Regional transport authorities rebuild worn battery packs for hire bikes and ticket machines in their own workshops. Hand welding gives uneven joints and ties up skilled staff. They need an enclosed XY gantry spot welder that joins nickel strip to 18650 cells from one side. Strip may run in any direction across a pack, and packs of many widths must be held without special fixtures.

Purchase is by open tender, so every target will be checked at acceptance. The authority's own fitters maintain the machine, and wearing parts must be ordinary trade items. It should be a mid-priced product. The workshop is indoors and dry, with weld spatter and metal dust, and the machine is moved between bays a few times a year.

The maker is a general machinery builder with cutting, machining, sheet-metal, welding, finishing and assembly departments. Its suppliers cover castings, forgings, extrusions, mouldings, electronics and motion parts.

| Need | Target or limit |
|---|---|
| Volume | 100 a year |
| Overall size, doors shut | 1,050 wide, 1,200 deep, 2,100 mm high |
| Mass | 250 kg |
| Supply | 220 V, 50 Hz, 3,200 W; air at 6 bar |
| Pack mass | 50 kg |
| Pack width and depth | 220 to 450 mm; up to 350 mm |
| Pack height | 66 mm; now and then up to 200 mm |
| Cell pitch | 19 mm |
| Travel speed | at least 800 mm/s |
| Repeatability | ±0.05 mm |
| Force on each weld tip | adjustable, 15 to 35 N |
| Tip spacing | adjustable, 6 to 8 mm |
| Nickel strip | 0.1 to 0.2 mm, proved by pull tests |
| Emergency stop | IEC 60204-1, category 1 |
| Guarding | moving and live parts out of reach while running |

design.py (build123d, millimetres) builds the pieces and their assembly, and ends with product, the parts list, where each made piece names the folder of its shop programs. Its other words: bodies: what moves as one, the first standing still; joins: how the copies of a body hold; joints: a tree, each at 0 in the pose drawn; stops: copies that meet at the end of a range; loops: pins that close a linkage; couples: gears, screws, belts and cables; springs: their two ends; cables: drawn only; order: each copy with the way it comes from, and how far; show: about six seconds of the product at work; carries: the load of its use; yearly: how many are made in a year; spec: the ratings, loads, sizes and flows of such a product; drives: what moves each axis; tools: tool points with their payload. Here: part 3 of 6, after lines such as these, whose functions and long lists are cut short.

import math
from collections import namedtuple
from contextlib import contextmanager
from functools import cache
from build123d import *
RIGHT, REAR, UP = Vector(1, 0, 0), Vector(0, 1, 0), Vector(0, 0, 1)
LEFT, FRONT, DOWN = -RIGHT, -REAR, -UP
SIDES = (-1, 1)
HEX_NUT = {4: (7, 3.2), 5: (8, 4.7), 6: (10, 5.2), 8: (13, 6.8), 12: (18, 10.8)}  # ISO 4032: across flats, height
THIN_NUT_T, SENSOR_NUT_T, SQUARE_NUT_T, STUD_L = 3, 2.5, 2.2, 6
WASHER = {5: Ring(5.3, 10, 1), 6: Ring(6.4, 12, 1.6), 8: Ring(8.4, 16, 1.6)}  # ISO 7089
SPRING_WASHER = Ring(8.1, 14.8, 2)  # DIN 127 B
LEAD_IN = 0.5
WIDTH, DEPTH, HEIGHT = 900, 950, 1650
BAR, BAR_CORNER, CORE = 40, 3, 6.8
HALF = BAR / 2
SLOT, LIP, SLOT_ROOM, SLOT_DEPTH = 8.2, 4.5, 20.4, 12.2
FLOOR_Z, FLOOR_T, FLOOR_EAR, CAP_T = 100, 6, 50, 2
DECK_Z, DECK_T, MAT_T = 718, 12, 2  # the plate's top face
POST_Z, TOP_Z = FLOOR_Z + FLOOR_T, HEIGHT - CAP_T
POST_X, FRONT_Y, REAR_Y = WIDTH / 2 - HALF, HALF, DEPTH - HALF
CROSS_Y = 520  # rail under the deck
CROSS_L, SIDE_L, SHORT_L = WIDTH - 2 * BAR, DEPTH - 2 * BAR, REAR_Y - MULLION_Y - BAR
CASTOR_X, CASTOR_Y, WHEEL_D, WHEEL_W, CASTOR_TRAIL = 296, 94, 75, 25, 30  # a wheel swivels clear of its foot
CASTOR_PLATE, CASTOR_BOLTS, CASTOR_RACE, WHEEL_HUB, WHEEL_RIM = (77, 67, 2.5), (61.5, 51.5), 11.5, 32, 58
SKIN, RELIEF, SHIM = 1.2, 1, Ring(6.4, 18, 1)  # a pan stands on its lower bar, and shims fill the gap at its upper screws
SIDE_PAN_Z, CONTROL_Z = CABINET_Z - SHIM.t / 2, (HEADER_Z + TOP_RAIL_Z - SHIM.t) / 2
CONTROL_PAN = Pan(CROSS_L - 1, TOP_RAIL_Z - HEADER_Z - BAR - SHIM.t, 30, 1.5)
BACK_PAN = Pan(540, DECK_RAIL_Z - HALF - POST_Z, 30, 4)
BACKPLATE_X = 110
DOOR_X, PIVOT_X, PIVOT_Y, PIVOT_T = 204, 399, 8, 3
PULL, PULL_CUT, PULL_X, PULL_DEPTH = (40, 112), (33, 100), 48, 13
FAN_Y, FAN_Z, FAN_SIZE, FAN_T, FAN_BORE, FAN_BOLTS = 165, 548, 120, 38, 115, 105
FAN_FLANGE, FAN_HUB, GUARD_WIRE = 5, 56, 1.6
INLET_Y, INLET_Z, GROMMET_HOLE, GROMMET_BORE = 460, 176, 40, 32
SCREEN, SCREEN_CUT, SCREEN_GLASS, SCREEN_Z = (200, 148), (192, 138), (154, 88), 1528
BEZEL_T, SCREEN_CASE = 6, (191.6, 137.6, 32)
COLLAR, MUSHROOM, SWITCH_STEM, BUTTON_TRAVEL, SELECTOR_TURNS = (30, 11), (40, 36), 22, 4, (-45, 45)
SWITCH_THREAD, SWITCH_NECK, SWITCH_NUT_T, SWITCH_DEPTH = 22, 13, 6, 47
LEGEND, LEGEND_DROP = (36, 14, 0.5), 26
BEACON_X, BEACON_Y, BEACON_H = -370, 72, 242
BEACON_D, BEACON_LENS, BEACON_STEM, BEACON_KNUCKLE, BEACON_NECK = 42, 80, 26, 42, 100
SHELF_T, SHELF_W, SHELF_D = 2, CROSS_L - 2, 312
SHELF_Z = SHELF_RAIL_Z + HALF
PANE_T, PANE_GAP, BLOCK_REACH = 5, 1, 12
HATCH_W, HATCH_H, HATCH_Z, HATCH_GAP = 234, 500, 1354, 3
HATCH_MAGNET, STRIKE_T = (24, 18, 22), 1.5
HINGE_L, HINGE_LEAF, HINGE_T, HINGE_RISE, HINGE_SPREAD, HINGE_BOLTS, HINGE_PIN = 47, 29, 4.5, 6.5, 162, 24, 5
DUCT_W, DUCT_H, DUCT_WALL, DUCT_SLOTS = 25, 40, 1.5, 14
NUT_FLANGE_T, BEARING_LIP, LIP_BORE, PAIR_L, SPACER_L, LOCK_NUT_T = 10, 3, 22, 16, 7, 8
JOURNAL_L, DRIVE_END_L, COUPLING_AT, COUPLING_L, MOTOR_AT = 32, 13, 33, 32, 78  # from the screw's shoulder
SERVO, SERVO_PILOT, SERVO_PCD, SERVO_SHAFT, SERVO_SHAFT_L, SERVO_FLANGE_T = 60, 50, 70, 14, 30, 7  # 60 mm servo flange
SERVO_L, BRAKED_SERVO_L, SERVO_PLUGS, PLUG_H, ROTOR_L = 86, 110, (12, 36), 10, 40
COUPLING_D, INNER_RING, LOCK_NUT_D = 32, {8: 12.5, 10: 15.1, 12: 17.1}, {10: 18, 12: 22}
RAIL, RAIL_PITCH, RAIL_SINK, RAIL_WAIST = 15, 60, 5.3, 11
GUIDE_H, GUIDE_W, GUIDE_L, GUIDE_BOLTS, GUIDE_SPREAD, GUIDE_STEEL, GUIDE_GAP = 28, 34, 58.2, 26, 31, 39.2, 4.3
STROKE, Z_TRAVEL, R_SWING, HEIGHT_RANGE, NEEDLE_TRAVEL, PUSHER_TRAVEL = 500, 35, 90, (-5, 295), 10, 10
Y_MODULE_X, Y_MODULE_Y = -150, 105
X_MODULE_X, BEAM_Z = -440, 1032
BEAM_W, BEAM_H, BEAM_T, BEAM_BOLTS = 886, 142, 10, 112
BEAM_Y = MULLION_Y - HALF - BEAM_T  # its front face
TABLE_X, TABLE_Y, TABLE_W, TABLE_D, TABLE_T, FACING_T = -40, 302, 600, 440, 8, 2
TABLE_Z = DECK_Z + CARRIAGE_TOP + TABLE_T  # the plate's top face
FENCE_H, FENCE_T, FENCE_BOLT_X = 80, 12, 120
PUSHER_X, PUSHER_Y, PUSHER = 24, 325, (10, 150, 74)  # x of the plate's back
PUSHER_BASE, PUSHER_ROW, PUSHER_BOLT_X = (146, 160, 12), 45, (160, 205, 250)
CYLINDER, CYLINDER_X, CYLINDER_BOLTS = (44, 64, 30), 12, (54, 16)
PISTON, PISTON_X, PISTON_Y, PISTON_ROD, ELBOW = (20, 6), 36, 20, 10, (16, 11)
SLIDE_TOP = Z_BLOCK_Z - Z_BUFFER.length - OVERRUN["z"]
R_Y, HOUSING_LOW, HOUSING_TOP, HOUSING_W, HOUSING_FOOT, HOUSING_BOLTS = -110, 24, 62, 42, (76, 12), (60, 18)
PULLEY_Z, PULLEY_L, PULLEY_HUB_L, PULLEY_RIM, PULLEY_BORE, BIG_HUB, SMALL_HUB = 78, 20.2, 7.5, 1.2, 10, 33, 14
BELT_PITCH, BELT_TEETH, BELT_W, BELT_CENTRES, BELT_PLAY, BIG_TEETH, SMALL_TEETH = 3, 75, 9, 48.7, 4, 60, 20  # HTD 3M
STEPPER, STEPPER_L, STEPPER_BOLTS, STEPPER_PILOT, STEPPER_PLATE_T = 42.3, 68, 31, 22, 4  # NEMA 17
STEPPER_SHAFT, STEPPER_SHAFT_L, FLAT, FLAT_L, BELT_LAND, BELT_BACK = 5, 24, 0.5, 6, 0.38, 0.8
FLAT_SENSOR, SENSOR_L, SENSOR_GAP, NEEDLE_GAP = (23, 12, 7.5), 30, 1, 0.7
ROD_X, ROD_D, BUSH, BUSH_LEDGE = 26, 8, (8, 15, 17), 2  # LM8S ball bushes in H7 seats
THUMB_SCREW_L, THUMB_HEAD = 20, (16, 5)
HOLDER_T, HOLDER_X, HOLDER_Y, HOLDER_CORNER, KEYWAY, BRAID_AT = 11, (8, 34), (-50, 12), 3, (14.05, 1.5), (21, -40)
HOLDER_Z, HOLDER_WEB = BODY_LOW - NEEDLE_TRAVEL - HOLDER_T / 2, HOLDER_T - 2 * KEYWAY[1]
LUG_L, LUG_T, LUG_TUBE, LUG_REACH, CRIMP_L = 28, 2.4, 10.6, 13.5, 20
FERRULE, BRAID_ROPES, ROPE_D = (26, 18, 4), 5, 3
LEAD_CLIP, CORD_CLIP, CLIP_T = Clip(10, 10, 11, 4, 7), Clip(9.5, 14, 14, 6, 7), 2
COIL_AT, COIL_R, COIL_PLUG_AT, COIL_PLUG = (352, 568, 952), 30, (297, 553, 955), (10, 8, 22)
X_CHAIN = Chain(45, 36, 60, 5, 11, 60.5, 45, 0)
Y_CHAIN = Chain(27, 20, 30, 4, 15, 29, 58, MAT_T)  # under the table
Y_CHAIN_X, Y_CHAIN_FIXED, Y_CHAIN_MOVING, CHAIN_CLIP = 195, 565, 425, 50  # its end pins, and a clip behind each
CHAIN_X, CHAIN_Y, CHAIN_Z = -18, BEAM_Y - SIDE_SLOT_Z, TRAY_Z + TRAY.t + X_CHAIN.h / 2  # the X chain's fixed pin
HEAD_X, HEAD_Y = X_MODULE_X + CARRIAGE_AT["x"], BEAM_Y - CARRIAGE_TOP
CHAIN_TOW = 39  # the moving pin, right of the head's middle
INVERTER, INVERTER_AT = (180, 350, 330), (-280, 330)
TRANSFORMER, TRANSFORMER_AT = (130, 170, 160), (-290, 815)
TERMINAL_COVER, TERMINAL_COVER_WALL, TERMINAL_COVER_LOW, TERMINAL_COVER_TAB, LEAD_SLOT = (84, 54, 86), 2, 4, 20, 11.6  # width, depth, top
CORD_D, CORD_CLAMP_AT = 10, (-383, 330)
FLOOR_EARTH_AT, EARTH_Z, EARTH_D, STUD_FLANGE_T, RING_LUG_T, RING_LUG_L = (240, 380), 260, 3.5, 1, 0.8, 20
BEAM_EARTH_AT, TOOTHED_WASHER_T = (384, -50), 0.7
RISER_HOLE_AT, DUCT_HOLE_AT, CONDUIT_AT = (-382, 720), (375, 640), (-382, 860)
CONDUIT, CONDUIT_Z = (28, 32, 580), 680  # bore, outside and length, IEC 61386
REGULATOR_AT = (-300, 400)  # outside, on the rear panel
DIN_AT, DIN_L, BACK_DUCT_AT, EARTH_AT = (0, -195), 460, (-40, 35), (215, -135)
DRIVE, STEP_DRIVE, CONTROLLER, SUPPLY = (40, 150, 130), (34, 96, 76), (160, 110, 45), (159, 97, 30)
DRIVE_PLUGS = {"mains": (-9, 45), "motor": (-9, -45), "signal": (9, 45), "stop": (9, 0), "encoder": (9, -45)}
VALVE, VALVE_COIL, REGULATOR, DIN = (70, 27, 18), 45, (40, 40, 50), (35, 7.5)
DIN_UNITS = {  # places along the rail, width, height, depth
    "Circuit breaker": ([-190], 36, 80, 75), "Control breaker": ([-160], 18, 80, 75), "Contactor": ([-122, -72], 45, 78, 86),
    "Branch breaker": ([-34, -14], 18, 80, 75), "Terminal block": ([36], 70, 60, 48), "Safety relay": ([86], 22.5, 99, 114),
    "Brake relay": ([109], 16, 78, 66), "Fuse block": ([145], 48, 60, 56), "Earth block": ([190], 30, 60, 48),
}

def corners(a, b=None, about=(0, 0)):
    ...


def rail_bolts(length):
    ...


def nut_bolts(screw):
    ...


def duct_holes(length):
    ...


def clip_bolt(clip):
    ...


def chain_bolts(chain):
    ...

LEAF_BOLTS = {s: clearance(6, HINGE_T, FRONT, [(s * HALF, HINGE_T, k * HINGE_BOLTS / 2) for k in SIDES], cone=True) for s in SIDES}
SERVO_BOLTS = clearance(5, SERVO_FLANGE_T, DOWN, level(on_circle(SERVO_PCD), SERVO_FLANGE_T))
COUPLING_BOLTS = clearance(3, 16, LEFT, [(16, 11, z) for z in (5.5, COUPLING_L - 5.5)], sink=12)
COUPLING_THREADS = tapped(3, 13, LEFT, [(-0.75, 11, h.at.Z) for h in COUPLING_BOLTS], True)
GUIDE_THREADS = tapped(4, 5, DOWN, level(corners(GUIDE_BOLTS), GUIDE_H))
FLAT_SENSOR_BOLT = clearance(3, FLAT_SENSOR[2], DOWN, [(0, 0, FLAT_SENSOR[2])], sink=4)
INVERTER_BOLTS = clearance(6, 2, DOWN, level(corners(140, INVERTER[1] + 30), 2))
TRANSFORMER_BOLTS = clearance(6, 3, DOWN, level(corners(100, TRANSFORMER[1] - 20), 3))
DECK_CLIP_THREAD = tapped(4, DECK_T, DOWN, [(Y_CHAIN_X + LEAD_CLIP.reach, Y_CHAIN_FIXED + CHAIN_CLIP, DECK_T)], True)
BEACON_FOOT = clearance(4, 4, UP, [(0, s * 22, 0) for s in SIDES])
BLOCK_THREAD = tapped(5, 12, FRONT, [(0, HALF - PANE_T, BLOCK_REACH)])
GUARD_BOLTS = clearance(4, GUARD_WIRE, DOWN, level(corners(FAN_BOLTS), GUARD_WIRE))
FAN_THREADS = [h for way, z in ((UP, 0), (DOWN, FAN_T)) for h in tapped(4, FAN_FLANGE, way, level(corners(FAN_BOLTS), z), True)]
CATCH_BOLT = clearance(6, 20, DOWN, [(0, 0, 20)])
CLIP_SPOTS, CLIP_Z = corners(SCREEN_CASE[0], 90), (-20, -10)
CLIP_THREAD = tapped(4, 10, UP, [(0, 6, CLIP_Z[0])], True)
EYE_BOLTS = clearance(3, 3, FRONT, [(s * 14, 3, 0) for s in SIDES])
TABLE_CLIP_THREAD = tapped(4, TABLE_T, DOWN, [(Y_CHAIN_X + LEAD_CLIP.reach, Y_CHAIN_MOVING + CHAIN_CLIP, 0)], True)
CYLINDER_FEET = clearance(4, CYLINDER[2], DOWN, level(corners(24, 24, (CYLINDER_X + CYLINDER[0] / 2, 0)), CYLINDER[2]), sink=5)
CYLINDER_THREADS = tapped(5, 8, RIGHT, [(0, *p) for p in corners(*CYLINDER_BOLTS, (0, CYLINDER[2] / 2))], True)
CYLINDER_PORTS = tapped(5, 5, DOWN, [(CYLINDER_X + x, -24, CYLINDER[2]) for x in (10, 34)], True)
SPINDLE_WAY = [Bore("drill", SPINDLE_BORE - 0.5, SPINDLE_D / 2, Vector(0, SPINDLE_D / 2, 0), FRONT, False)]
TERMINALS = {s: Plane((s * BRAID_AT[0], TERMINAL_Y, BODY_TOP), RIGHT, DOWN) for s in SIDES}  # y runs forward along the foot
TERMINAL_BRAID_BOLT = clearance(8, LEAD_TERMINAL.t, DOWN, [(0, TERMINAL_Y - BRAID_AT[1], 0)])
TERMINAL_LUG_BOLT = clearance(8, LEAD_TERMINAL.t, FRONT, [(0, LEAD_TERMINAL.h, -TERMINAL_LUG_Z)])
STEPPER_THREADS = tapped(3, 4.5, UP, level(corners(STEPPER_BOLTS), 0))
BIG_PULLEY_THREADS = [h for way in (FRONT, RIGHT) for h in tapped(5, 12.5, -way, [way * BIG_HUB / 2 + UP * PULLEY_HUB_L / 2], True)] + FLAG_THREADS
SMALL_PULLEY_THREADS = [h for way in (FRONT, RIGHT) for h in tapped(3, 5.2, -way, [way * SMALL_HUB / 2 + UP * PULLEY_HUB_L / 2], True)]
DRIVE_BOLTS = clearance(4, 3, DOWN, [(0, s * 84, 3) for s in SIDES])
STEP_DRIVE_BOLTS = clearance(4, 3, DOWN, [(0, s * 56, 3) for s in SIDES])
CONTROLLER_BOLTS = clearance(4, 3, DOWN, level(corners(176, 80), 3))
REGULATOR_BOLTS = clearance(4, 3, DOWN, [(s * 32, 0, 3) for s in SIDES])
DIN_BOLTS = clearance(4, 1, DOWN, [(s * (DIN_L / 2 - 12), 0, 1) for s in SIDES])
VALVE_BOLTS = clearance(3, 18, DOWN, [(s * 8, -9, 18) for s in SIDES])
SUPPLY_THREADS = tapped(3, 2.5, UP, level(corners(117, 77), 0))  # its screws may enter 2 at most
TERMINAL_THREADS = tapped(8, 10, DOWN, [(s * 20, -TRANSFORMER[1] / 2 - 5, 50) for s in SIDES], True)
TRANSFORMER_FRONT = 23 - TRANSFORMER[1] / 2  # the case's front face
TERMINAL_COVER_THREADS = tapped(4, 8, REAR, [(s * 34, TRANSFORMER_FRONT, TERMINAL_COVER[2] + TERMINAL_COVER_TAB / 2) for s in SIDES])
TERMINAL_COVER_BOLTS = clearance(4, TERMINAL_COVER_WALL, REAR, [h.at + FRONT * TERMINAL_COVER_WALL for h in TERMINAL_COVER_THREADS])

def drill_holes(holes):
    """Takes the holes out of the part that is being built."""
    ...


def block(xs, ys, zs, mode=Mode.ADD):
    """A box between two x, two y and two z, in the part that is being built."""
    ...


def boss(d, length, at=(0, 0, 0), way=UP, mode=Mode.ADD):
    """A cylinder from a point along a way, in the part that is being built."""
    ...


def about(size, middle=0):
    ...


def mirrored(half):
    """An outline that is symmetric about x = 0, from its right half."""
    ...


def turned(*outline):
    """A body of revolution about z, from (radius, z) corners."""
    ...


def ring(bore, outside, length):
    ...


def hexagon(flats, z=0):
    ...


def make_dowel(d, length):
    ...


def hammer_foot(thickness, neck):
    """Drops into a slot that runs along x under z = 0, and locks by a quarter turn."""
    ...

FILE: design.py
def make_castor_wheel():
    half = [(4.1, WHEEL_HUB / 2 - 0.2), (10, WHEEL_HUB / 2 - 0.2), (10, 5), (WHEEL_RIM / 2 - 4, 5), (WHEEL_RIM / 2 - 3, WHEEL_W / 2), (WHEEL_RIM / 2, WHEEL_W / 2)]
    return turned(*half, *[(r, -z) for r, z in reversed(half)])


def make_castor_tread():
    with BuildPart() as tread:
        Cylinder(WHEEL_D / 2, WHEEL_W)
        fillet(tread.edges().filter_by(GeomType.CIRCLE), 5)
        Hole(WHEEL_RIM / 2)
    return tread.part


def recessed_pull(grip):
    """Snaps into a panel whose face is z = 0."""
    w, h = PULL_CUT[0] - 0.2, PULL_CUT[1] - 0.2
    with BuildPart() as pull:
        with BuildSketch():
            RectangleRounded(*PULL, 3)
        extrude(amount=2.5)
        fillet(pull.edges().group_by(Axis.Z)[-1], 1.5)
        block(about(w), about(h), (-PULL_DEPTH, 0))
        with BuildSketch(Plane.XZ):  # barbs
            Polygon(*mirrored([(w / 2 + 0.6, -grip - 0.05), (w / 2, -grip - 4)]), align=None)
        extrude(amount=10, both=True)
        with BuildSketch(Plane.XY.offset(1.5 - PULL_DEPTH)):
            RectangleRounded(w - 3, h - 3, 3)
        extrude(amount=2 * PULL_DEPTH, mode=Mode.SUBTRACT)
    return pull.part


def make_door_pull():
    return recessed_pull(SKIN)


def make_hatch_pull():
    return recessed_pull(PANE_T)


def make_door_catch():
    """Its magnet reaches under the door's flange to the skin"""
    with BuildPart() as catch:
        block(about(40), (-10, 5), (0, 20))
        block(about(40), (5, HALF - SKIN), (8, 20))
        drill_holes(CATCH_BOLT)
    return catch.part


def make_hatch_catch():
    """A stop behind the hatch, with a magnet in its face"""
    with BuildPart() as catch:
        block(about(HATCH_MAGNET[0]), (-HATCH_MAGNET[1], -STRIKE_T), (0, HATCH_MAGNET[2]))
        block(about(HATCH_MAGNET[0]), (-STRIKE_T, 10), (0, HATCH_GAP / 2))
        add(hammer_foot(3, LIP))
    return catch.part


def make_strike_plate():
    with BuildPart() as plate:
        block(about(HATCH_MAGNET[0]), (-STRIKE_T, 0), (HATCH_GAP + 1, HATCH_MAGNET[2]))
    return plate.part


def make_panel_block():
    with BuildPart() as part:
        block(about(22), (-10, HALF - PANE_T), (0, 2 * BLOCK_REACH))
        fillet(part.edges().filter_by(Axis.Y).group_by(Axis.Z)[-1], 8)
        add(hammer_foot(3, LIP))
        drill_holes(BLOCK_THREAD)
    return part.part


def hinge_leaf(side, knuckles):
    """Lies on y = 0; its knuckles are fifths of the length."""
    with BuildPart() as leaf:
        block((side * (HINGE_RISE - 0.3), side * HINGE_LEAF), (0, HINGE_T), about(HINGE_L))
        fillet(leaf.edges().filter_by(Axis.Y).group_by(Axis.X)[-1 if side > 0 else 0], 3)
        for k in knuckles:
            low, high = about(HINGE_L / 5 - 0.1, k * HINGE_L / 5)
            boss(2 * HINGE_RISE - 1.4, high - low, (0, HINGE_RISE, low))
            block((0, side * HINGE_RISE), (1, HINGE_T), (low, high))
        drill_holes(LEAF_BOLTS[side])
    return leaf.part


def make_frame_leaf():
    with BuildPart() as leaf:
        add(hinge_leaf(-1, (-2, 0, 2)))
        boss(HINGE_PIN, HINGE_L - 1, (0, HINGE_RISE, 0.5 - HINGE_L / 2))
    return leaf.part


def make_hatch_leaf():
    with BuildPart() as leaf:
        add(hinge_leaf(1, SIDES))
        boss(HINGE_PIN + 0.1, HINGE_L, (0, HINGE_RISE, -HINGE_L / 2), mode=Mode.SUBTRACT)
    return leaf.part


def make_duct(length, height=DUCT_H):
    """Slotted wiring duct along x; the lid catches under the beads of its walls."""
    edge, inner = DUCT_W / 2, DUCT_W / 2 - DUCT_WALL
    half = [(edge, 0), (edge, height - 7), (inner - 0.5, height - 6), (inner - 0.5, height - 4), (inner, height - 4), (inner, height - DUCT_WALL), (inner - 2, height - DUCT_WALL), (inner - 2, height - 7), (inner, height - 8), (inner, DUCT_WALL)]
    with BuildPart() as duct:
        with BuildSketch(Plane.YZ):
            Polygon(*mirrored(half), align=None)
        extrude(amount=length / 2, both=True)
        with BuildSketch(Plane.XZ):
            with Locations((0, height / 2 - 2)), GridLocations(DUCT_SLOTS, 0, length // DUCT_SLOTS, 1):
                SlotOverall(height - 14, 6, rotation=90)
        extrude(amount=DUCT_W, both=True, mode=Mode.SUBTRACT)
        drill_holes(duct_holes(length))
    return duct.part


def make_duct_lid(length):
    edge, inner = DUCT_W / 2, DUCT_W / 2 - DUCT_WALL + 0.05
    with BuildPart() as lid:
        with BuildSketch(Plane.YZ):
            Polygon(*mirrored([(edge, 0), (edge, -5.5), (inner, -5.5), (inner - 0.45, -4.05), (inner, -4.05), (inner, -DUCT_WALL)]), align=None)
        extrude(amount=length / 2, both=True)
    return lid.part


def make_grommet(grip, bore=GROMMET_BORE):
    r, lip = GROMMET_HOLE / 2, 2.2
    return turned((bore / 2, lip), (r + 2, lip), (r + 3.5, 0), (r, 0), (r, -grip), (r + 2, -grip), (r, -grip - lip), (bore / 2, -grip - lip))


def make_p_clip(size):
    """The cable passes along y"""
    with BuildPart() as clip:
        block((-size.reach, size.width / 2), about(size.width), (0, CLIP_T))
        for d, mode in ((2 * size.rise - 0.4, Mode.ADD), (size.bore, Mode.SUBTRACT)):
            boss(d, size.width, (-size.reach, -size.width / 2, size.rise), REAR, mode)
        drill_holes(clip_bolt(size))
    return clip.part


def make_conduit():
    return ring(*CONDUIT)


def make_lead_bush():
    return ring(4.4, SPINDLE_WAY[0].d - 0.1, 3.5)


def make_fan_frame():
    with BuildPart() as frame:
        with BuildSketch(Plane.XY, Plane.XY.offset(FAN_T - FAN_FLANGE)):
            RectangleRounded(FAN_SIZE, FAN_SIZE, 6)
        extrude(amount=FAN_FLANGE)
        boss(FAN_SIZE - 0.4, FAN_T)
        Hole(FAN_BORE / 2)
        boss(FAN_HUB, FAN_FLANGE, (0, 0, FAN_T), DOWN)
        with Locations((0, 0, FAN_T - FAN_FLANGE / 2)), PolarLocations((FAN_BORE + FAN_HUB) / 4, 3):
            Box((FAN_BORE - FAN_HUB) / 2 + 2, 5, FAN_FLANGE)
        drill_holes(FAN_THREADS)
    return frame.part


def make_fan_rotor():
    top = FAN_T - FAN_FLANGE - 0.2
    with BuildPart() as rotor:
        boss(FAN_HUB, top - 1, (0, 0, 1))
        with Locations((0, 0, top / 2)), PolarLocations(FAN_BORE / 3, 5):
            Box(40, 40, 1.5, rotation=(38, 0, 0))
        boss(FAN_BORE - 3, FAN_T, mode=Mode.INTERSECT)
    return rotor.part


def make_fan_guard():
    with BuildPart() as guard:
        with BuildSketch():
            for turn in (45, -45):
                Rectangle(math.hypot(FAN_BOLTS, FAN_BOLTS), 2 * GUARD_WIRE, rotation=turn)
            with Locations(*corners(FAN_BOLTS)):
                Circle(4.2)
        extrude(amount=GUARD_WIRE)
        boss(24, 1.5 * GUARD_WIRE)
        with Locations((0, 0, 1.3 * GUARD_WIRE)):
            for r in range(18, FAN_BORE // 2 + 1, 6):
                Torus(r + 2, GUARD_WIRE / 2)
        drill_holes(GUARD_BOLTS)
    return guard.part


def make_beacon_base():
    with BuildPart() as base:
        with BuildSketch():
            SlotOverall(58, 30, rotation=90)
        extrude(amount=4)
        with BuildSketch(Plane.YZ):  # the knuckle that it folds about
            Rectangle(BEACON_STEM, BEACON_KNUCKLE, align=(Align.CENTER, Align.MIN))
            with Locations((0, BEACON_KNUCKLE)):
                Circle(BEACON_STEM / 2)
        extrude(amount=BEACON_STEM / 2 + 1, both=True)
        boss(8, BEACON_STEM + 6, (-BEACON_STEM / 2 - 3, 0, BEACON_KNUCKLE), RIGHT)
        stem, r = BEACON_STEM / 2 - 0.5, BEACON_D / 2
        add(turned((0, BEACON_KNUCKLE), (stem, BEACON_KNUCKLE), (stem, BEACON_NECK - 8), (r - 3, BEACON_NECK), (r, BEACON_H - BEACON_LENS), (0, BEACON_H - BEACON_LENS)))
        drill_holes(BEACON_FOOT)
    return base.part


def make_beacon_lens():
    with BuildPart() as lens:
        boss(BEACON_D, BEACON_LENS, (0, 0, BEACON_H), DOWN)
        fillet(lens.edges().group_by(Axis.Z)[-1], 5)
    return lens.part


# ---- Controls, with the panel's face on z = 0

def make_touch_screen():
    with BuildPart() as screen:
        with BuildSketch():
            RectangleRounded(*SCREEN, 3)
        extrude(amount=BEZEL_T)
        chamfer(screen.edges().group_by(Axis.Z)[-1], 1.5)
        block(about(SCREEN_CASE[0]), about(SCREEN_CASE[1]), (-SCREEN_CASE[2], 0))
        for x, y in CLIP_SPOTS:
            inward = -math.copysign(1, x)
            block((x, x + 4 * inward), about(8, y), CLIP_Z, Mode.SUBTRACT)
            block((x + 1.5 * inward, x + 4 * inward), about(8, y), (CLIP_Z[0] - 4, CLIP_Z[0]), Mode.SUBTRACT)
        block(about(SCREEN_GLASS[0]), about(SCREEN_GLASS[1]), (BEZEL_T - 2, BEZEL_T), Mode.SUBTRACT)
    return screen.part


def make_screen_glass():
    with BuildPart() as glass:
        block(about(SCREEN_GLASS[0]), about(SCREEN_GLASS[1]), (BEZEL_T - 2, BEZEL_T - 0.5))
    return glass.part


def make_screen_clip():
    """Hooks into the screen's case; its screw presses on the panel's back"""
    with BuildPart() as clip:
        block(about(12), (0, 10), CLIP_Z)
        block(about(8), (-4, 0), (CLIP_Z[0], CLIP_Z[0] + 5))
        block(about(8), (-4, -1.5), (CLIP_Z[0] - 4, CLIP_Z[0]))
        drill_holes(CLIP_THREAD)
    return clip.part


def make_switch_collar():
    r, neck, stem = COLLAR[0] / 2, SWITCH_THREAD / 2, SWITCH_STEM / 2 + 0.1
    return turned((0, -SWITCH_NECK), (neck, -SWITCH_NECK), (neck, 0), (r, 0), (r, COLLAR[1] - 1.5), (r - 1.5, COLLAR[1]), (stem, COLLAR[1]), (stem, 1), (0, 1))


def make_switch_nut():
    return ring(SWITCH_THREAD, 29, SWITCH_NUT_T)


def make_contact_block():
    with BuildPart() as part:
        block(about(30), about(30), (-SWITCH_NECK - 6, -SWITCH_NECK))
        for s in SIDES:
            block(about(9.7, s * 5), about(38), (-SWITCH_DEPTH, -SWITCH_NECK - 6))
    return part.part


def make_button_cap():
    r = SWITCH_STEM / 2
    return turned((0, 1 + BUTTON_TRAVEL), (r, 1 + BUTTON_TRAVEL), (r, COLLAR[1] + 0.5), (r - 1, COLLAR[1] + 1.5), (0, COLLAR[1] + 1.5))


def make_stop_mushroom():
    with BuildPart() as head:
        boss(MUSHROOM[0], 14, (0, 0, MUSHROOM[1]), DOWN)
        fillet(head.edges().group_by(Axis.Z)[-1], 6)
        boss(SWITCH_STEM, MUSHROOM[1] / 2, (0, 0, 1 + BUTTON_TRAVEL))
        with BuildSketch(Plane.XY.offset(MUSHROOM[1])):  # moulded arrows
            for start in (0, 120, 240):
                SlotArc(CenterArc((0, 0), 11, start, 80), 2)
        extrude(amount=-0.6, mode=Mode.SUBTRACT)
    return head.part


def make_selector_knob():
    with BuildPart() as knob:
        block(about(7), about(SWITCH_STEM + 2), (COLLAR[1] + 1, COLLAR[1] + 15))
        fillet(knob.edges().filter_by(Axis.Z), 2)
        boss(SWITCH_STEM, COLLAR[1] + 2, (0, 0, 1.1))
    return knob.part


def make_legend_plate():
    with BuildPart() as plate:
        block(about(LEGEND[0]), about(LEGEND[1]), (0, LEGEND[2]))
    return plate.part


# ---- Guides, screws, bearings and motors

def rail_section(play=0):
    edge, waist = RAIL / 2 + play, RAIL_WAIST / 2 + play
    with BuildSketch(Plane.YZ) as section:
        Polygon(*mirrored([(edge, 0), (edge, 6), (waist, 8), (waist, 10), (edge, 12), (edge, RAIL - 1 + play), (edge - 1, RAIL + play)]), align=None)
    return section.sketch


def make_rail(length):
    with BuildPart() as rail:
        extrude(rail_section(), amount=length / 2, both=True)
        drill_holes(rail_bolts(length))
    return rail.part


def make_guide():
    with BuildPart() as guide:
        block(about(GUIDE_STEEL), about(GUIDE_W), (GUIDE_GAP, GUIDE_H))
        block(about(GUIDE_L), about(GUIDE_W - 1), (GUIDE_GAP, GUIDE_H - 1))  # end caps with wipers
        extrude(rail_section(0.05), amount=GUIDE_L, both=True, mode=Mode.SUBTRACT)
        with Locations(*[h.at for h in GUIDE_THREADS]):
            Hole(2, depth=GUIDE_THREADS[0].depth)
    return guide.part


def make_ball_screw(s):
    r, tail, journal, end = s.d / 2, s.floating[0] / 2, s.fixed[0] / 2, s.drive / 2
    groove = -s.length - s.floating[2]
    return turned(
        (0, groove - 2.5), (tail - LEAD_IN, groove - 2.5), (tail, groove - 2), (tail, groove - s.clip - 0.1), (s.groove / 2, groove - s.clip - 0.1),
        (s.groove / 2, groove), (tail, groove), (tail, -s.length), (r, -s.length), (r, 0), (journal, 0), (journal, JOURNAL_L - LEAD_IN),
        (journal - LEAD_IN, JOURNAL_L), (end, JOURNAL_L), (end, JOURNAL_L + DRIVE_END_L - LEAD_IN), (end - LEAD_IN, JOURNAL_L + DRIVE_END_L), (0, JOURNAL_L + DRIVE_END_L),
    )


def make_ball_nut(s):
    with BuildPart() as nut:
        boss(s.flange, NUT_FLANGE_T)
        block(about(s.flange), about(s.flats), (0, NUT_FLANGE_T), Mode.INTERSECT)
        boss(s.nut_d - 0.03, s.nut_l, way=DOWN)
        chamfer(nut.edges().group_by(Axis.Z)[0], LEAD_IN)
        Hole(s.d / 2)
        drill_holes(nut_bolts(s))
    return nut.part


def make_inner_ring(size):
    return ring(size[0], INNER_RING[size[0]], size[2])


def make_outer_ring(size):
    bore, r, width = INNER_RING[size[0]] / 2 + 0.15, size[1] / 2, size[2]
    return turned((bore, 0), (r - 0.3, 0), (r, 0.3), (r, width - 0.3), (r - 0.3, width), (bore, width))


def make_lock_nut(m):
    with BuildPart() as nut:
        add(ring(m, LOCK_NUT_D[m], LOCK_NUT_T))
        with PolarLocations(LOCK_NUT_D[m] / 2, 4):
            Box(4, 3, 2 * LOCK_NUT_T, mode=Mode.SUBTRACT)
    return nut.part


def make_circlip(s):
    with BuildPart() as clip:
        add(ring(s.groove, s.groove + 3.6, s.clip))
        block(about(2), (0, s.d), (0, s.clip), Mode.SUBTRACT)
    return clip.part


def make_coupling(s):
    """Two slit hubs with a flexing middle."""
    r, hub, step = COUPLING_D / 2, 11, DRIVE_END_L + LEAD_IN
    with BuildPart() as coupling:
        add(turned(
            (s.drive / 2, 0), (r, 0), (r, hub), (r - 2, hub), (r - 2, COUPLING_L - hub), (r, COUPLING_L - hub), (r, COUPLING_L),
            (SERVO_SHAFT / 2, COUPLING_L), (SERVO_SHAFT / 2, step), (s.drive / 2, step),
        ))
        for span in ((0, hub), (COUPLING_L - hub, COUPLING_L)):
            block(about(1.5), (0, r), span, Mode.SUBTRACT)
        drill_holes(COUPLING_BOLTS + COUPLING_THREADS)
    return coupling.part


def make_servo(length):
    """Its flange lies on z = 0 and its plugs face -y."""
    with BuildPart() as servo:
        block(about(SERVO), about(SERVO), (0, length))
        fillet(servo.edges().filter_by(Axis.Z), 4)
        for x, y in corners(SERVO):  # room for the flange screws
            block(about(21, x), about(21, y), (SERVO_FLANGE_T, length), Mode.SUBTRACT)
        chamfer(servo.edges().group_by(Axis.Z)[-1], 1.5)
        boss(SERVO_PILOT - 0.03, 3, way=DOWN)
        for z in SERVO_PLUGS:
            block(about(20), (-SERVO / 2 - PLUG_H, 0), about(16, length - z))
        boss(SERVO_SHAFT + 0.1, ROTOR_L + 3.1, (0, 0, -3), mode=Mode.SUBTRACT)
        drill_holes(SERVO_BOLTS)
    return servo.part


def make_servo_rotor():
    r = SERVO_SHAFT / 2
    return turned((0, -SERVO_SHAFT_L), (r - LEAD_IN, -SERVO_SHAFT_L), (r, LEAD_IN - SERVO_SHAFT_L), (r, ROTOR_L), (0, ROTOR_L))


def make_stepper():
    with BuildPart() as motor:
        block(about(STEPPER), about(STEPPER), (0, STEPPER_L))
        chamfer(motor.edges().filter_by(Axis.Z), 4)
        boss(STEPPER_PILOT, 2, way=DOWN)
        block(about(16), (0, STEPPER / 2 + 6), about(22, STEPPER_L - 14))  # plugs of winding and encoder
        boss(STEPPER_SHAFT + 0.1, ROTOR_L + 2.1, (0, 0, -2), mode=Mode.SUBTRACT)
        drill_holes(STEPPER_THREADS)
    return motor.part


def make_stepper_rotor():
    with BuildPart() as rotor:
        boss(STEPPER_SHAFT, STEPPER_SHAFT_L + ROTOR_L, (0, 0, -STEPPER_SHAFT_L))
        block(about(STEPPER_SHAFT), (-STEPPER_SHAFT, FLAT - STEPPER_SHAFT / 2), (-STEPPER_SHAFT_L, -5), Mode.SUBTRACT)
    return rotor.part


def pitch_radius(teeth):
    return teeth * BELT_PITCH / math.tau


def pulley(teeth, bore, hub, holes):
    r = pitch_radius(teeth) - BELT_LAND
    with BuildPart() as part:
        boss(hub, PULLEY_HUB_L)
        for z in (PULLEY_HUB_L, PULLEY_L - PULLEY_RIM):
            boss(round(2 * r + 4.5), PULLEY_RIM, (0, 0, z))
        with BuildSketch(Plane.XY.offset(PULLEY_HUB_L + PULLEY_RIM)):
            Circle(r)
            with PolarLocations(r, teeth):
                Polygon((0.3, 1.25), (-1.28, 0.6), (-1.28, -0.6), (0.3, -1.25), align=None, mode=Mode.SUBTRACT)
        extrude(amount=PULLEY_L - PULLEY_HUB_L - 2 * PULLEY_RIM)
        Hole(bore / 2)
        drill_holes(holes)
    return part.part


def make_spindle_pulley():
    return pulley(BIG_TEETH, PULLEY_BORE, BIG_HUB, BIG_PULLEY_THREADS)


def make_motor_pulley():
    return pulley(SMALL_TEETH, STEPPER_SHAFT, SMALL_HUB, SMALL_PULLEY_THREADS)


def belt_loop(offset):
    """The loop round both pulleys, so far outside the pitch line."""
    big, small = pitch_radius(BIG_TEETH) + offset, pitch_radius(SMALL_TEETH) + offset
    lean = math.asin((big - small) / BELT_CENTRES)
    a, b = ([(x - r * math.sin(lean), s * r * math.cos(lean)) for s in SIDES] for x, r in ((0, big), (-BELT_CENTRES, small)))
    with BuildLine() as loop:
        RadiusArc((big, 0), a[1], -big)
        Line(a[1], b[1])
        ThreePointArc(b[1], (-BELT_CENTRES - small, 0), b[0])
        Line(b[0], a[0])
        RadiusArc(a[0], (big, 0), -big)
    return loop.wire()


def make_timing_belt():
    line = belt_loop(0)
    first = line.param_at_point((pitch_radius(BIG_TEETH), 0))
    spots = [(first + k / BELT_TEETH) % 1 for k in range(BELT_TEETH)]
    tooth = [(u, BELT_LAND + depth) for u, depth in reversed(mirrored([(1.1, 0), (0.55, 1.15)]))]
    with BuildPart() as belt:
        with BuildSketch():
            add(Face(belt_loop(BELT_BACK)))
            Polygon(*[line @ t + (line % t) * u + UP.cross(line % t) * v for t in spots for u, v in tooth], align=None, mode=Mode.SUBTRACT)
        extrude(amount=BELT_W / 2, both=True)
    return belt.part


def make_buffer(size):
    r, stud = size.d / 2, size.stud / 2
    return turned((0, -STUD_L), (stud, -STUD_L), (stud, 0), (r, 0), (r, size.length - 1), (r - 1, size.length), (0, size.length))


def make_flat_sensor():
    with BuildPart() as sensor:
        block(about(FLAT_SENSOR[0]), about(FLAT_SENSOR[1]), (0, FLAT_SENSOR[2]))
        drill_holes(FLAT_SENSOR_BOLT)
    return sensor.part


def make_barrel_sensor():
    """Senses at z = 0."""
    return make_dowel(5, SENSOR_L)


def make_sensor_plug():
    """Parts the needle sensors' leads, so that the belt can be changed."""
    return make_dowel(10, SENSOR_L)


def make_limit_plug():
    with BuildPart() as plug:
        block(about(COIL_PLUG[0]), about(COIL_PLUG[1]), (0, COIL_PLUG[2]))
        chamfer(plug.edges().filter_by(Axis.Z), 1)
        block(about(3), (-COIL_PLUG[1] / 2 - 1.5, 0), about(10, COIL_PLUG[2] / 2))  # its latch
    return plug.part


def make_photo_eye():
    with BuildPart() as eye:
        block(about(12), (1 - FENCE_T, 4), about(31))
        block(about(38), (0, 3), about(12))
        for z in (-6, 6):  # lenses
            boss(7, 0.5, (0, 1 - FENCE_T, z), FRONT)
        drill_holes(EYE_BOLTS)
    return eye.part


def make_ball_bush():
    return ring(BUSH[0] + 0.04, *BUSH[1:])


def make_thumb_screw():
    with BuildPart() as screw:
        boss(*THUMB_HEAD)
        with PolarLocations(8.4, 12):
            Cylinder(1, 16, mode=Mode.SUBTRACT)
        boss(6, THUMB_SCREW_L, way=DOWN)
    return screw.part


def lug_palm():
    with BuildSketch() as palm:
        with Locations((4, 0)):
            RectangleRounded(24, 16, 4)
        Circle(WASHER[8].bore / 2, mode=Mode.SUBTRACT)
    return palm.sketch


def make_cable_lug():
    """The palm lies on z = 0 and the cable leaves upward."""
    with BuildPart() as lug:
        extrude(lug_palm(), amount=LUG_T)
        boss(LUG_TUBE, LUG_L, (LUG_REACH, 0, 0))
    return lug.part


def make_straight_lug():
    """The cable leaves along +x, in line with its clip."""
    with BuildPart() as lug:
        extrude(lug_palm(), amount=LUG_T)
        block(about(5, LUG_REACH), about(8), (0, LEAD_CLIP.rise))
        boss(LUG_TUBE, CRIMP_L, (LUG_REACH, 0, LEAD_CLIP.rise), RIGHT)
    return lug.part


def make_braid_ferrule():
    """The pressed end of a flat braid, which leaves along +x."""
    with BuildPart() as ferrule:
        block((-FERRULE[1] / 2, FERRULE[0] - FERRULE[1] / 2), about(FERRULE[1]), (0, FERRULE[2]))
        Hole(WASHER[8].bore / 2)
    return ferrule.part


def make_pusher_cylinder():
    mid = CYLINDER[2] / 2
    with BuildPart() as body:
        block((CYLINDER_X, CYLINDER_X + CYLINDER[0]), about(CYLINDER[1]), (0, CYLINDER[2]))
        chamfer(body.edges().filter_by(Axis.X), 1)
        for y in (-PISTON_Y, PISTON_Y):
            boss(PISTON_ROD + 0.1, PISTON_X, (0, y, mid), RIGHT, Mode.SUBTRACT)
            boss(PISTON[0] + 0.1, PISTON[1] + PUSHER_TRAVEL, (PISTON_X - PUSHER_TRAVEL, y, mid), RIGHT, Mode.SUBTRACT)
        drill_holes(CYLINDER_FEET + CYLINDER_PORTS)
    return body.part


def make_pusher_piston():
    mid = CYLINDER[2] / 2
    with BuildPart() as piston:
        block((0, 8), about(CYLINDER[1] - 1), about(CYLINDER[2] - 2, mid))
        for y in (-PISTON_Y, PISTON_Y):
            boss(PISTON_ROD, PISTON_X, (0, y, mid), RIGHT)
            boss(*PISTON, (PISTON_X, y, mid), RIGHT)
        drill_holes(CYLINDER_THREADS)
    return piston.part


def make_air_elbow():
    with BuildPart() as elbow:
        boss(5, 3.5, way=DOWN)
        extrude(hexagon(8), amount=5)
        boss(7.5, ELBOW[1] + 10)
        boss(9, ELBOW[0] + 5, (-5, 0, ELBOW[1]), RIGHT)
    return elbow.part

# ---- Cable chain: a link runs along x from its eye to its pin, and bends toward +z

def link_cheek(chain):
    r, bend, pitch = chain.h / 2, math.radians(chain.bend), chain.pitch
    heel, horn = pitch - 0.4 * r, pitch - 0.5
    with BuildSketch() as cheek:
        Polygon((0, -r), (heel, -r), (heel, 0), (horn - r * math.sin(bend), r * math.cos(bend)), (horn - r * math.tan(bend / 2), r), (0, r), align=None)
        Circle(r)
        with Locations((pitch, 0)):
            Circle(r + 0.3, mode=Mode.SUBTRACT)
    return cheek.sketch


def link_sides(chain):
    inner, cheek, pin = chain.w / 2 - chain.wall, chain.wall / 2 - 0.1, chain.h / 3
    with BuildPart() as sides:
        for s in SIDES:
            for x, x_dir, y in ((0, RIGHT, chain.w / 2 - cheek / 2), (chain.pitch, LEFT, inner + cheek / 2)):
                extrude(Plane((x, s * y, 0), x_dir, x_dir.cross(UP)) * link_cheek(chain), amount=cheek / 2, both=True)
            block(about(chain.pitch - chain.h - 2, chain.pitch / 2), about(1, s * (inner + chain.wall / 2)), about(chain.h))
            boss(pin, chain.wall - 0.6, (chain.pitch, s * inner, 0), REAR * s)
            boss(pin + 0.2, chain.wall, (0, s * inner, 0), REAR * s, Mode.SUBTRACT)
    return sides.part


def link_bar(chain, zs):
    """From cheek to cheek, in the part that is being built."""
    block((0.3 * chain.pitch, 0.8 * chain.pitch), about(chain.w - 2 * chain.wall), zs)


def make_chain_link(chain):
    with BuildPart() as link:
        add(link_sides(chain))
        for s in SIDES:
            link_bar(chain, (s * (chain.h / 2 - 3), s * chain.h / 2))
    return link.part


def chain_end(chain, square, cut):
    """An open link, squared off at one end, with a thicker bar for two screws."""
    bolts = chain_bolts(chain)
    with BuildPart() as end:
        add(link_sides(chain))
        for s in SIDES:
            block(square, (s * (chain.w / 2 - chain.wall), s * chain.w / 2), about(chain.h))
        block(cut, about(chain.w), about(chain.h), Mode.SUBTRACT)
        link_bar(chain, (-chain.h / 2 - chain.foot, bolts[0].at.Z))
        drill_holes(bolts)
    return end.part


def make_chain_fixed_end(chain):
    return chain_end(chain, (0, chain.pitch / 2), (-chain.pitch, 0))


def make_chain_moving_end(chain):
    return chain_end(chain, (chain.pitch / 2, chain.pitch), (chain.pitch, 2 * chain.pitch))


# ---- Electrical and air units, on z = 0

def cased_unit(case, foot, holes, plugs=()):
    """A case on a fixing plate, with (x, y, width, length) plugs or terminals on its face."""
    with BuildPart() as unit:
        block(about(case[0]), about(case[1]), (0, case[2]))
        chamfer(unit.edges().group_by(Axis.Z)[-1], 1.5)
        block(about(foot[0]), about(foot[1]), (0, holes[0].depth))
        for x, y, width, length in plugs:
            block(about(width, x), about(length, y), (case[2], case[2] + PLUG_H))
        drill_holes(holes)
    return unit.part


def make_servo_drive():
    return cased_unit(DRIVE, (DRIVE[0], 184), DRIVE_BOLTS, [(x, y, 12, 36) for x, y in DRIVE_PLUGS.values()])


def make_stepper_drive():
    return cased_unit(STEP_DRIVE, (STEP_DRIVE[0], 124), STEP_DRIVE_BOLTS, [(0, y, 12, 24) for y in (-30, 0, 30)])


def make_motion_controller():
    return cased_unit(CONTROLLER, (190, 100), CONTROLLER_BOLTS, [(0, s * 42, 140, 12) for s in SIDES])


def make_power_supply():
    return cased_unit(SUPPLY, SUPPLY, SUPPLY_THREADS, [(68, 0, 14, 70)])


def make_weld_inverter():
    front = -INVERTER[1] / 2
    with BuildPart() as unit:
        add(cased_unit(INVERTER, (INVERTER[0], INVERTER[1] + 50), INVERTER_BOLTS, [(0, 140, 140, 20)]))
        block(about(120), (front, front + 1), (220, 290), Mode.SUBTRACT)  # display
        for z in range(40, 140, 14):  # vents
            block(about(120), (front, front + 2), (z, z + 6), Mode.SUBTRACT)
    return unit.part


def make_weld_transformer():
    with BuildPart() as unit:
        add(cased_unit((TRANSFORMER[0], TRANSFORMER[1] - 46, TRANSFORMER[2]), TRANSFORMER, TRANSFORMER_BOLTS))
        for h in TERMINAL_THREADS:  # output bars
            block(about(24, h.at.X), (h.at.Y - 11, 0), (h.at.Z - h.depth, h.at.Z))
        drill_holes(TERMINAL_THREADS + TERMINAL_COVER_THREADS)
    return unit.part


def make_terminal_cover():
    """Open toward the case and the shelf; its slots let it slide in past the two leads."""
    width, depth, top = TERMINAL_COVER
    wall, back, front = TERMINAL_COVER_WALL, TRANSFORMER_FRONT, TRANSFORMER_FRONT - depth
    with BuildPart() as cover:
        block(about(width), (front, back), (TERMINAL_COVER_LOW, top))
        block(about(width - 2 * wall), (front + wall, back), (TERMINAL_COVER_LOW, top - wall), Mode.SUBTRACT)
        block(about(width), (back - wall, back), (top, top + TERMINAL_COVER_TAB))
        for h in TERMINAL_THREADS:
            block(about(LEAD_SLOT, h.at.X), (h.at.Y - LUG_REACH - LEAD_SLOT / 2, back), (top - wall, top + TERMINAL_COVER_TAB), Mode.SUBTRACT)
        drill_holes(TERMINAL_COVER_BOLTS)
    return cover.part


def make_air_valve():
    with BuildPart() as valve:
        block(about(VALVE[0]), about(VALVE[1]), (0, VALVE[2]))
        block((VALVE[0] / 2, VALVE[0] / 2 + VALVE_COIL), about(22), (1, 24))
        drill_holes(VALVE_BOLTS)
    return valve.part


def make_filter_regulator():
    with BuildPart() as unit:
        add(cased_unit(REGULATOR, (80, 30), REGULATOR_BOLTS))
        boss(34, 70, (0, 0, REGULATOR[2] / 2), FRONT)  # bowl
        boss(28, 55, (0, 0, REGULATOR[2] / 2), REAR)  # knob
        boss(36, 14, (0, 0, REGULATOR[2]))  # gauge
    return unit.part


def make_din_rail():
    """EN 60715, 35 x 7.5"""
    w, h = DIN[0] / 2, DIN[1]
    with BuildPart() as rail:
        with BuildSketch(Plane.YZ):
            Polygon(*mirrored([(w - 4, 0), (w - 4, h - 1), (w, h - 1), (w, h), (w - 5, h), (w - 5, 1)]), align=None)
        extrude(amount=DIN_L / 2, both=True)
        drill_holes(DIN_BOLTS)
    return rail.part


def make_din_unit(name):
    """Snaps over the lips of the EN 60715 rail."""
    _, width, height, depth = DIN_UNITS[name]
    w, h = DIN[0] / 2 + 0.05, DIN[1]
    half = [(w, h), (w, h - 1.05), (w - 0.55, h - 1.05), (w, h - 4), (w + 1.5, h - 4), (w + 1.5, h + 6), (w + 3, h + 6), (w + 3, h - 4)]
    with BuildPart() as unit:
        with BuildSketch(Plane.YZ):
            Polygon(*mirrored(half + [(height / 2, h - 4), (height / 2, depth - 20), (22.5, depth - 20), (22.5, depth)]), align=None)
        extrude(amount=width / 2, both=True)
    return unit.part


# ---- Where every copy stands, what it moves with, and when it goes in

PLACES, BODIES, JOINS, JOINTS, STOPS, COUPLES, DRIVES, SPRINGS, ORDER = {}, {"frame": []}, [], [], [], [], [], [], []
FASTENERS, body_stack, step_stack = {}, ["frame"], [ORDER]
STANDARDS = {"Cap": "ISO4762", "Button": "ISO7380", "Sunk": "ISO10642", "Set": "ISO4026"}
WORLD = Plane.XY


def xyz(vector):
    return [round(c, 3) for c in vector]


def heading(plane, way):
    return plane.from_local_coords(way) - plane.origin


def on(plane, at=(0, 0, 0), x_dir=RIGHT, z_dir=UP):
    """A plane that is given in another's coordinates."""
    return Plane(plane.from_local_coords(at), heading(plane, x_dir), heading(plane, z_dir))


def raised(plane, z, turn=0):
    return on(plane, (0, 0, z), RIGHT.rotate(Axis.Z, turn))


def at_hole(plane, hole, depth):
    """So deep in a hole, with z pointing back out of it."""
    return Plane(plane.from_local_coords(hole.at + hole.way * depth), z_dir=heading(plane, -hole.way))


@contextmanager
def moving(body):
    body_stack.append(body)
    yield
    body_stack.pop()


def copy(name, plane, body=None):
    PLACES.setdefault(name, []).append(plane.location)
    BODIES.setdefault(body or body_stack[-1], []).append(last(name))
    return last(name)


def last(name):
    return f"{name}-{len(PLACES[name])}"


def step(copies, way, travel, then=(), **more):
    """Seen from its place outward, it leaves along way and then by any further moves."""
    moves = {"path": [xyz(move) for move in (way * travel, *then)]} if then else {"from": xyz(way), "travel": travel}
    step_stack[-1].append({"put": copies, **moves, **more})
    return copies


def put(name, plane, way, travel, join=None, then=()):
    """Puts a copy, or one for each plane; join is the other copy and the kind."""
    copies = step([copy(name, p) for p in (plane if isinstance(plane, list) else [plane])], way, travel, then)
    JOINS.extend([c, *join] for c in copies if join)
    return copies if isinstance(plane, list) else copies[0]


@contextmanager
def aside(name, way, travel):
    """What is put in here is built on the bench and goes in as one."""
    step_stack.append([])
    yield
    steps = step_stack.pop()
    step_stack[-1].append({"group": name, "steps": steps})
    step(["@" + name], way, travel)


def fastener(name, standard):
    FASTENERS[name] = {"bought": standard, "finish": "zinc steel"}
    return name


def screw(kind, m, length):
    return fastener(f"{kind} screw M{m}x{length}", f"{STANDARDS[kind]} M{m}x{length}")


def nut(m):
    return fastener(f"Nut M{m}", f"ISO4032 M{m}")


def washer(m):
    return fastener(f"Washer M{m}", f"ISO7089 M{m}")


def dowel(d, length):
    return fastener(f"Dowel {d}x{length}", f"ISO2338 {d}x{length}")


def screws(kind, length, plane, holes, then=()):
    """On the axes, motors, fan and castors they go in with medium thread locker."""
    for way in dict.fromkeys(tuple(h.way) for h in holes):
        row = [at_hole(plane, h, h.sink) for h in holes if tuple(h.way) == way]
        put(screw(kind, holes[0].screw, length), row, row[0].z_dir, length + holes[0].sink + 2, then=then)


def nuts(plane, holes, under=0, then=()):
    """Behind the holes, and behind a further thickness."""
    row = [at_hole(plane, h, h.depth + under + HEX_NUT[h.screw][1]) for h in holes]
    put(nut(holes[0].screw), row, -row[0].z_dir, 12, then=then)


def dowels(d, length, deep, plane, holes, host):
    row = [at_hole(plane, h, deep) for h in holes]
    put(dowel(d, length), row, row[0].z_dir, max(length, deep + 2), (host, "press"))


def turn_in(name, plane):
    """Drops a hammer foot into a slot and locks it."""
    return step([copy(name, plane)], plane.z_dir, 12, turn={"at": xyz(plane.origin), "axis": xyz(plane.z_dir), "angle": 90})[0]


def hammer_nuts(plane, holes, along):
    for h in holes:
        face = at_hole(plane, h, h.depth)
        turn_in("Hammer nut", Plane(face.origin, along or (REAR if abs(face.origin.X) > CROSS_L / 2 else RIGHT), face.z_dir))


def joint(name, kind, at, axis, span=None, **more):
    """The body of that name moves on the one that is being built."""
    JOINTS.append({"name": name, "type": kind, "on": body_stack[-1], "moves": name, "at": xyz(at), "axis": xyz(axis), **({"range": list(span)} if span else {}), **more})


def stop(name, at, *between):
    STOPS.append({"joint": name, "at": at, "between": list(between)})


def placed(name, piece):
    return [place * piece for place in PLACES[name]]


def end_screws(plane, length, ends=SIDES):
    """Their heads stand off by a lip, to slide in the next bar's slot."""
    for s in ends:
        put(screw("Button", 8, 20), on(plane, (0, 0, length / 2 + s * (length / 2 + LIP)), z_dir=UP * s), plane.z_dir * s, 25)


def member(name, plane, length):
    label = put(name, plane, UP, BAR)
    end_screws(plane, length)
    return label


BARS = []  # strip, its bar, the bar's start and way, and the outer face


def cross_member(y, z, way=UP, travel=None):
    start = Vector(-CROSS_L / 2, y, z)
    with aside(f"cross member {len(PLACES.get('Cross member', [])) + 1}", way, travel or HEIGHT + BAR - z):
        label = member("Cross member", Plane(start, REAR, RIGHT), CROSS_L)
    if y in (FRONT_Y, REAR_Y):
        BARS.append(("Cross strip", label, start, RIGHT, FRONT if y == FRONT_Y else REAR))


def side_member(name, s, z, y=BAR, length=SIDE_L, strip="Side strip"):
    start = Vector(s * POST_X, y, z)
    BARS.append((strip, member(name, Plane(start, RIGHT, REAR), length), start, REAR, RIGHT * s))


HAND = {-1: "left", 1: "right"}
FLOOR, DECK, SHELF, ROOF = (WORLD.offset(z) for z in (FLOOR_Z, DECK_Z - DECK_T, SHELF_Z, TOP_Z))
BACKPLATE = Plane((BACKPLATE_X, CROSS_Y - HALF, POST_Z + BACK_PAN.h / 2), RIGHT, FRONT)
CONTROLS = Plane((0, 0, CONTROL_Z), RIGHT, FRONT)
SIDE_PANELS = {s: Plane((s * WIDTH / 2, DEPTH / 2, SIDE_PAN_Z), REAR * s, RIGHT * s) for s in SIDES}
Y_MODULE, X_MODULE = Plane((Y_MODULE_X, Y_MODULE_Y, DECK_Z), REAR, UP), Plane((X_MODULE_X, BEAM_Y, BEAM_Z), RIGHT, FRONT)
TABLE, BEAM = WORLD.offset(TABLE_Z), Plane((0, BEAM_Y + BEAM_T, BEAM_Z), RIGHT, FRONT)
CLAMP = on(TABLE, (PUSHER_X, PUSHER_Y, FACING_T + PUSHER_BASE[2]))
HEAD = on(WORLD, (HEAD_X, HEAD_Y, BEAM_Z))
SPINDLE = on(HEAD, (0, R_Y, 0))
INVERTER_FOOT, TRANSFORMER_FOOT = on(FLOOR, (*INVERTER_AT, FLOOR_T)), on(SHELF, (*TRANSFORMER_AT, SHELF_T))
CORD_CLAMP = on(FLOOR, (*CORD_CLAMP_AT, FLOOR_T))
EARTH_POINTS = {  # on each panel's inner face; x is the way its wire leaves
    **{f"{HAND[s]} door": Plane((s * (PIVOT_X - BAR), SKIN, EARTH_Z), DOWN, REAR) for s in SIDES},
    **{f"{HAND[s]} panel": Plane((s * (WIDTH / 2 - SKIN), 122, EARTH_Z), DOWN, LEFT * s) for s in SIDES},
    "rear panel": Plane((PIVOT_X - BAR, DEPTH - PANE_T, EARTH_Z), DOWN, FRONT),
    "shelf": on(SHELF, (RISER_HOLE_AT[0], 810, SHELF_T), FRONT),
    "controls": on(CONTROLS, (250, 0, -CONTROL_PAN.t), z_dir=DOWN),
    "roof": on(ROOF, (250, 110), z_dir=DOWN),
}
FLOOR_EARTH, BEAM_EARTH, BACK_EARTH = on(FLOOR, (*FLOOR_EARTH_AT, FLOOR_T)), on(BEAM, (*BEAM_EARTH_AT, BEAM_T), FRONT), on(BACKPLATE, EARTH_AT)
SENSOR_PLUG, LIMIT_PLUG = SPINDLE.offset(SLIDE_TOP + 12), Plane(COIL_PLUG_AT, RIGHT + DOWN, RIGHT + UP)
REGULATOR_FOOT = Plane((REGULATOR_AT[0], DEPTH - PANE_T + SKIN, REGULATOR_AT[1]), LEFT, REAR)
DECK_CLIP, TABLE_CLIP = on(DECK, DECK_CLIP_THREAD[0].at), on(TABLE, TABLE_CLIP_THREAD[0].at + DOWN * TABLE_T, z_dir=DOWN)
TERMINAL_FEET = {s: on(SPINDLE, foot.origin, z_dir=DOWN) for s, foot in TERMINALS.items()}
LEAD_LUGS = {s: on(foot, TERMINAL_LUG_BOLT[0].at, DOWN, REAR) for s, foot in TERMINAL_FEET.items()}
FERRULES = {
    s: (on(foot, TERMINAL_BRAID_BOLT[0].at, REAR), on(SPINDLE, (s * BRAID_AT[0], BRAID_AT[1], HOLDER_Z + HOLDER_T / 2), FRONT))
    for s, foot in TERMINAL_FEET.items()
}

# A chain leaves its fixed pin along "way"; its moving pin lies "reach" along that way, and goes with or against its axis
ChainRun = namedtuple("ChainRun", "name size carrier fixed way reach sense")
CHAINS = {
    "x": ChainRun("Chain", X_CHAIN, "height", Vector(CHAIN_X, CHAIN_Y, CHAIN_Z), RIGHT, HEAD_X + CHAIN_TOW - CHAIN_X, 1),
    "y": ChainRun("Small chain", Y_CHAIN, "frame", Vector(Y_CHAIN_X, Y_CHAIN_FIXED, DECK_Z + MAT_T + Y_CHAIN.h / 2), FRONT, Y_CHAIN_FIXED - Y_CHAIN_MOVING, -1),
}


def root(function, low, high):
    for _ in range(32):
        middle = (low + high) / 2
        low, high = (middle, high) if function(middle) < 0 else (low, middle)
    return low


def chain_pins(axis, at):
    """(along, up) of a chain's pins from the fixed one, with its axis at that place."""
    chain, size = CHAINS[axis], CHAINS[axis].size

    def track(s, bend):
        turn = min(max((s - bend) / size.r, 0), math.pi)
        return min(s, bend) + size.r * math.sin(turn) - max(s - bend - math.pi * size.r, 0), size.r * (1 - math.cos(turn))

    def lay(bend):
        marks = [0]
        for _ in range(size.links):
            marks.append(root(lambda s: math.dist(track(s, bend), track(marks[-1], bend)) - size.pitch, marks[-1], marks[-1] + 2 * size.pitch))
        return [track(s, bend) for s in marks]

    reach = chain.reach + chain.sense * at
    return lay(root(lambda bend: lay(bend)[-1][0] - reach, 0, size.links * size.pitch - math.pi * size.r))


def chain_bends(axis, at):
    """The angle at each link's eye."""
    pins = chain_pins(axis, at)
    ways = [0] + [math.degrees(math.atan2(b[1] - a[1], b[0] - a[0])) for a, b in zip(pins, pins[1:])]
    return [b - a for a, b in zip(ways, ways[1:])]


CHAIN_PINS = {axis: [chain.fixed + chain.way * along + UP * z for along, z in chain_pins(axis, 0)] for axis, chain in CHAINS.items()}
CHAIN_BENDS = {axis: chain_bends(axis, 0) for axis in CHAINS}
CHAIN_LINKS = {
    axis: {f"{axis} link {k}": Plane(a, b - a, (b - a).cross(UP.cross(CHAINS[axis].way))) for k, (a, b) in enumerate(zip(pins, pins[1:]), 1)}
    for axis, pins in CHAIN_PINS.items()
}


def fit_fixed_end(axis, screw_l):
    chain = CHAINS[axis]
    plane = Plane(chain.fixed - chain.way * chain.size.pitch, chain.way, UP)
    put(f"{chain.name} fixed end", plane, UP, BAR)
    screws("Sunk", screw_l, plane, chain_bolts(chain.size))


def fit_links(axis):
    """A link's own stops, at straight and at its full bend, are given as its range"""
    chain, links = CHAINS[axis], CHAIN_LINKS[axis]
    for carrier, (name, plane), bend in zip([chain.carrier, *links], links.items(), CHAIN_BENDS[axis]):
        ORDER.append({"put": [copy(f"{chain.name} link", plane, name)], "in_place": "opened"})
        with moving(carrier):
            joint(name, "hinge", plane.origin, chain.way.cross(UP), (round(-bend, 2), round(chain.size.bend - bend, 2)), limp=True)


def fit_clip(plane, screw_l=8):
    put("Lead clip", plane, plane.z_dir, BAR)
    screws("Button", screw_l, plane, clip_bolt(LEAD_CLIP))


def fit_lug(name, face, t, screw_l):
    for piece, lift in ((name, 0), ("Spring washer", t), (screw("Cap", 8, screw_l), t + SPRING_WASHER.t)):
        put(piece, face.offset(lift), face.z_dir, 150)


def fit_ring_lug(face, travel=BAR):
    """With its toothed washer; gives the seat of the nut or screw."""
    put("Ring lug", face, face.z_dir, travel)
    put("Toothed washer", face.offset(RING_LUG_T), face.z_dir, travel)
    return face.offset(RING_LUG_T + TOOTHED_WASHER_T)


def fit_earth(point, sheet):
    """The stud is welded on before the powder coat, and masked."""
    face = EARTH_POINTS[point]
    put("Weld stud", face, face.z_dir, BAR, (sheet, "weld"))
    put(nut(6), fit_ring_lug(face.offset(STUD_FLANGE_T)), face.z_dir, BAR)


def fit_sensor(face, seat):
    """Screwed in to its gap, and locked by a nut at the point seat."""
    put("Barrel sensor", face, face.z_dir, 100)
    put(fastener("Sensor nut", "ISO4035 M5x0.5"), face.offset(face.to_local_coords(seat).Z), face.z_dir, 100)
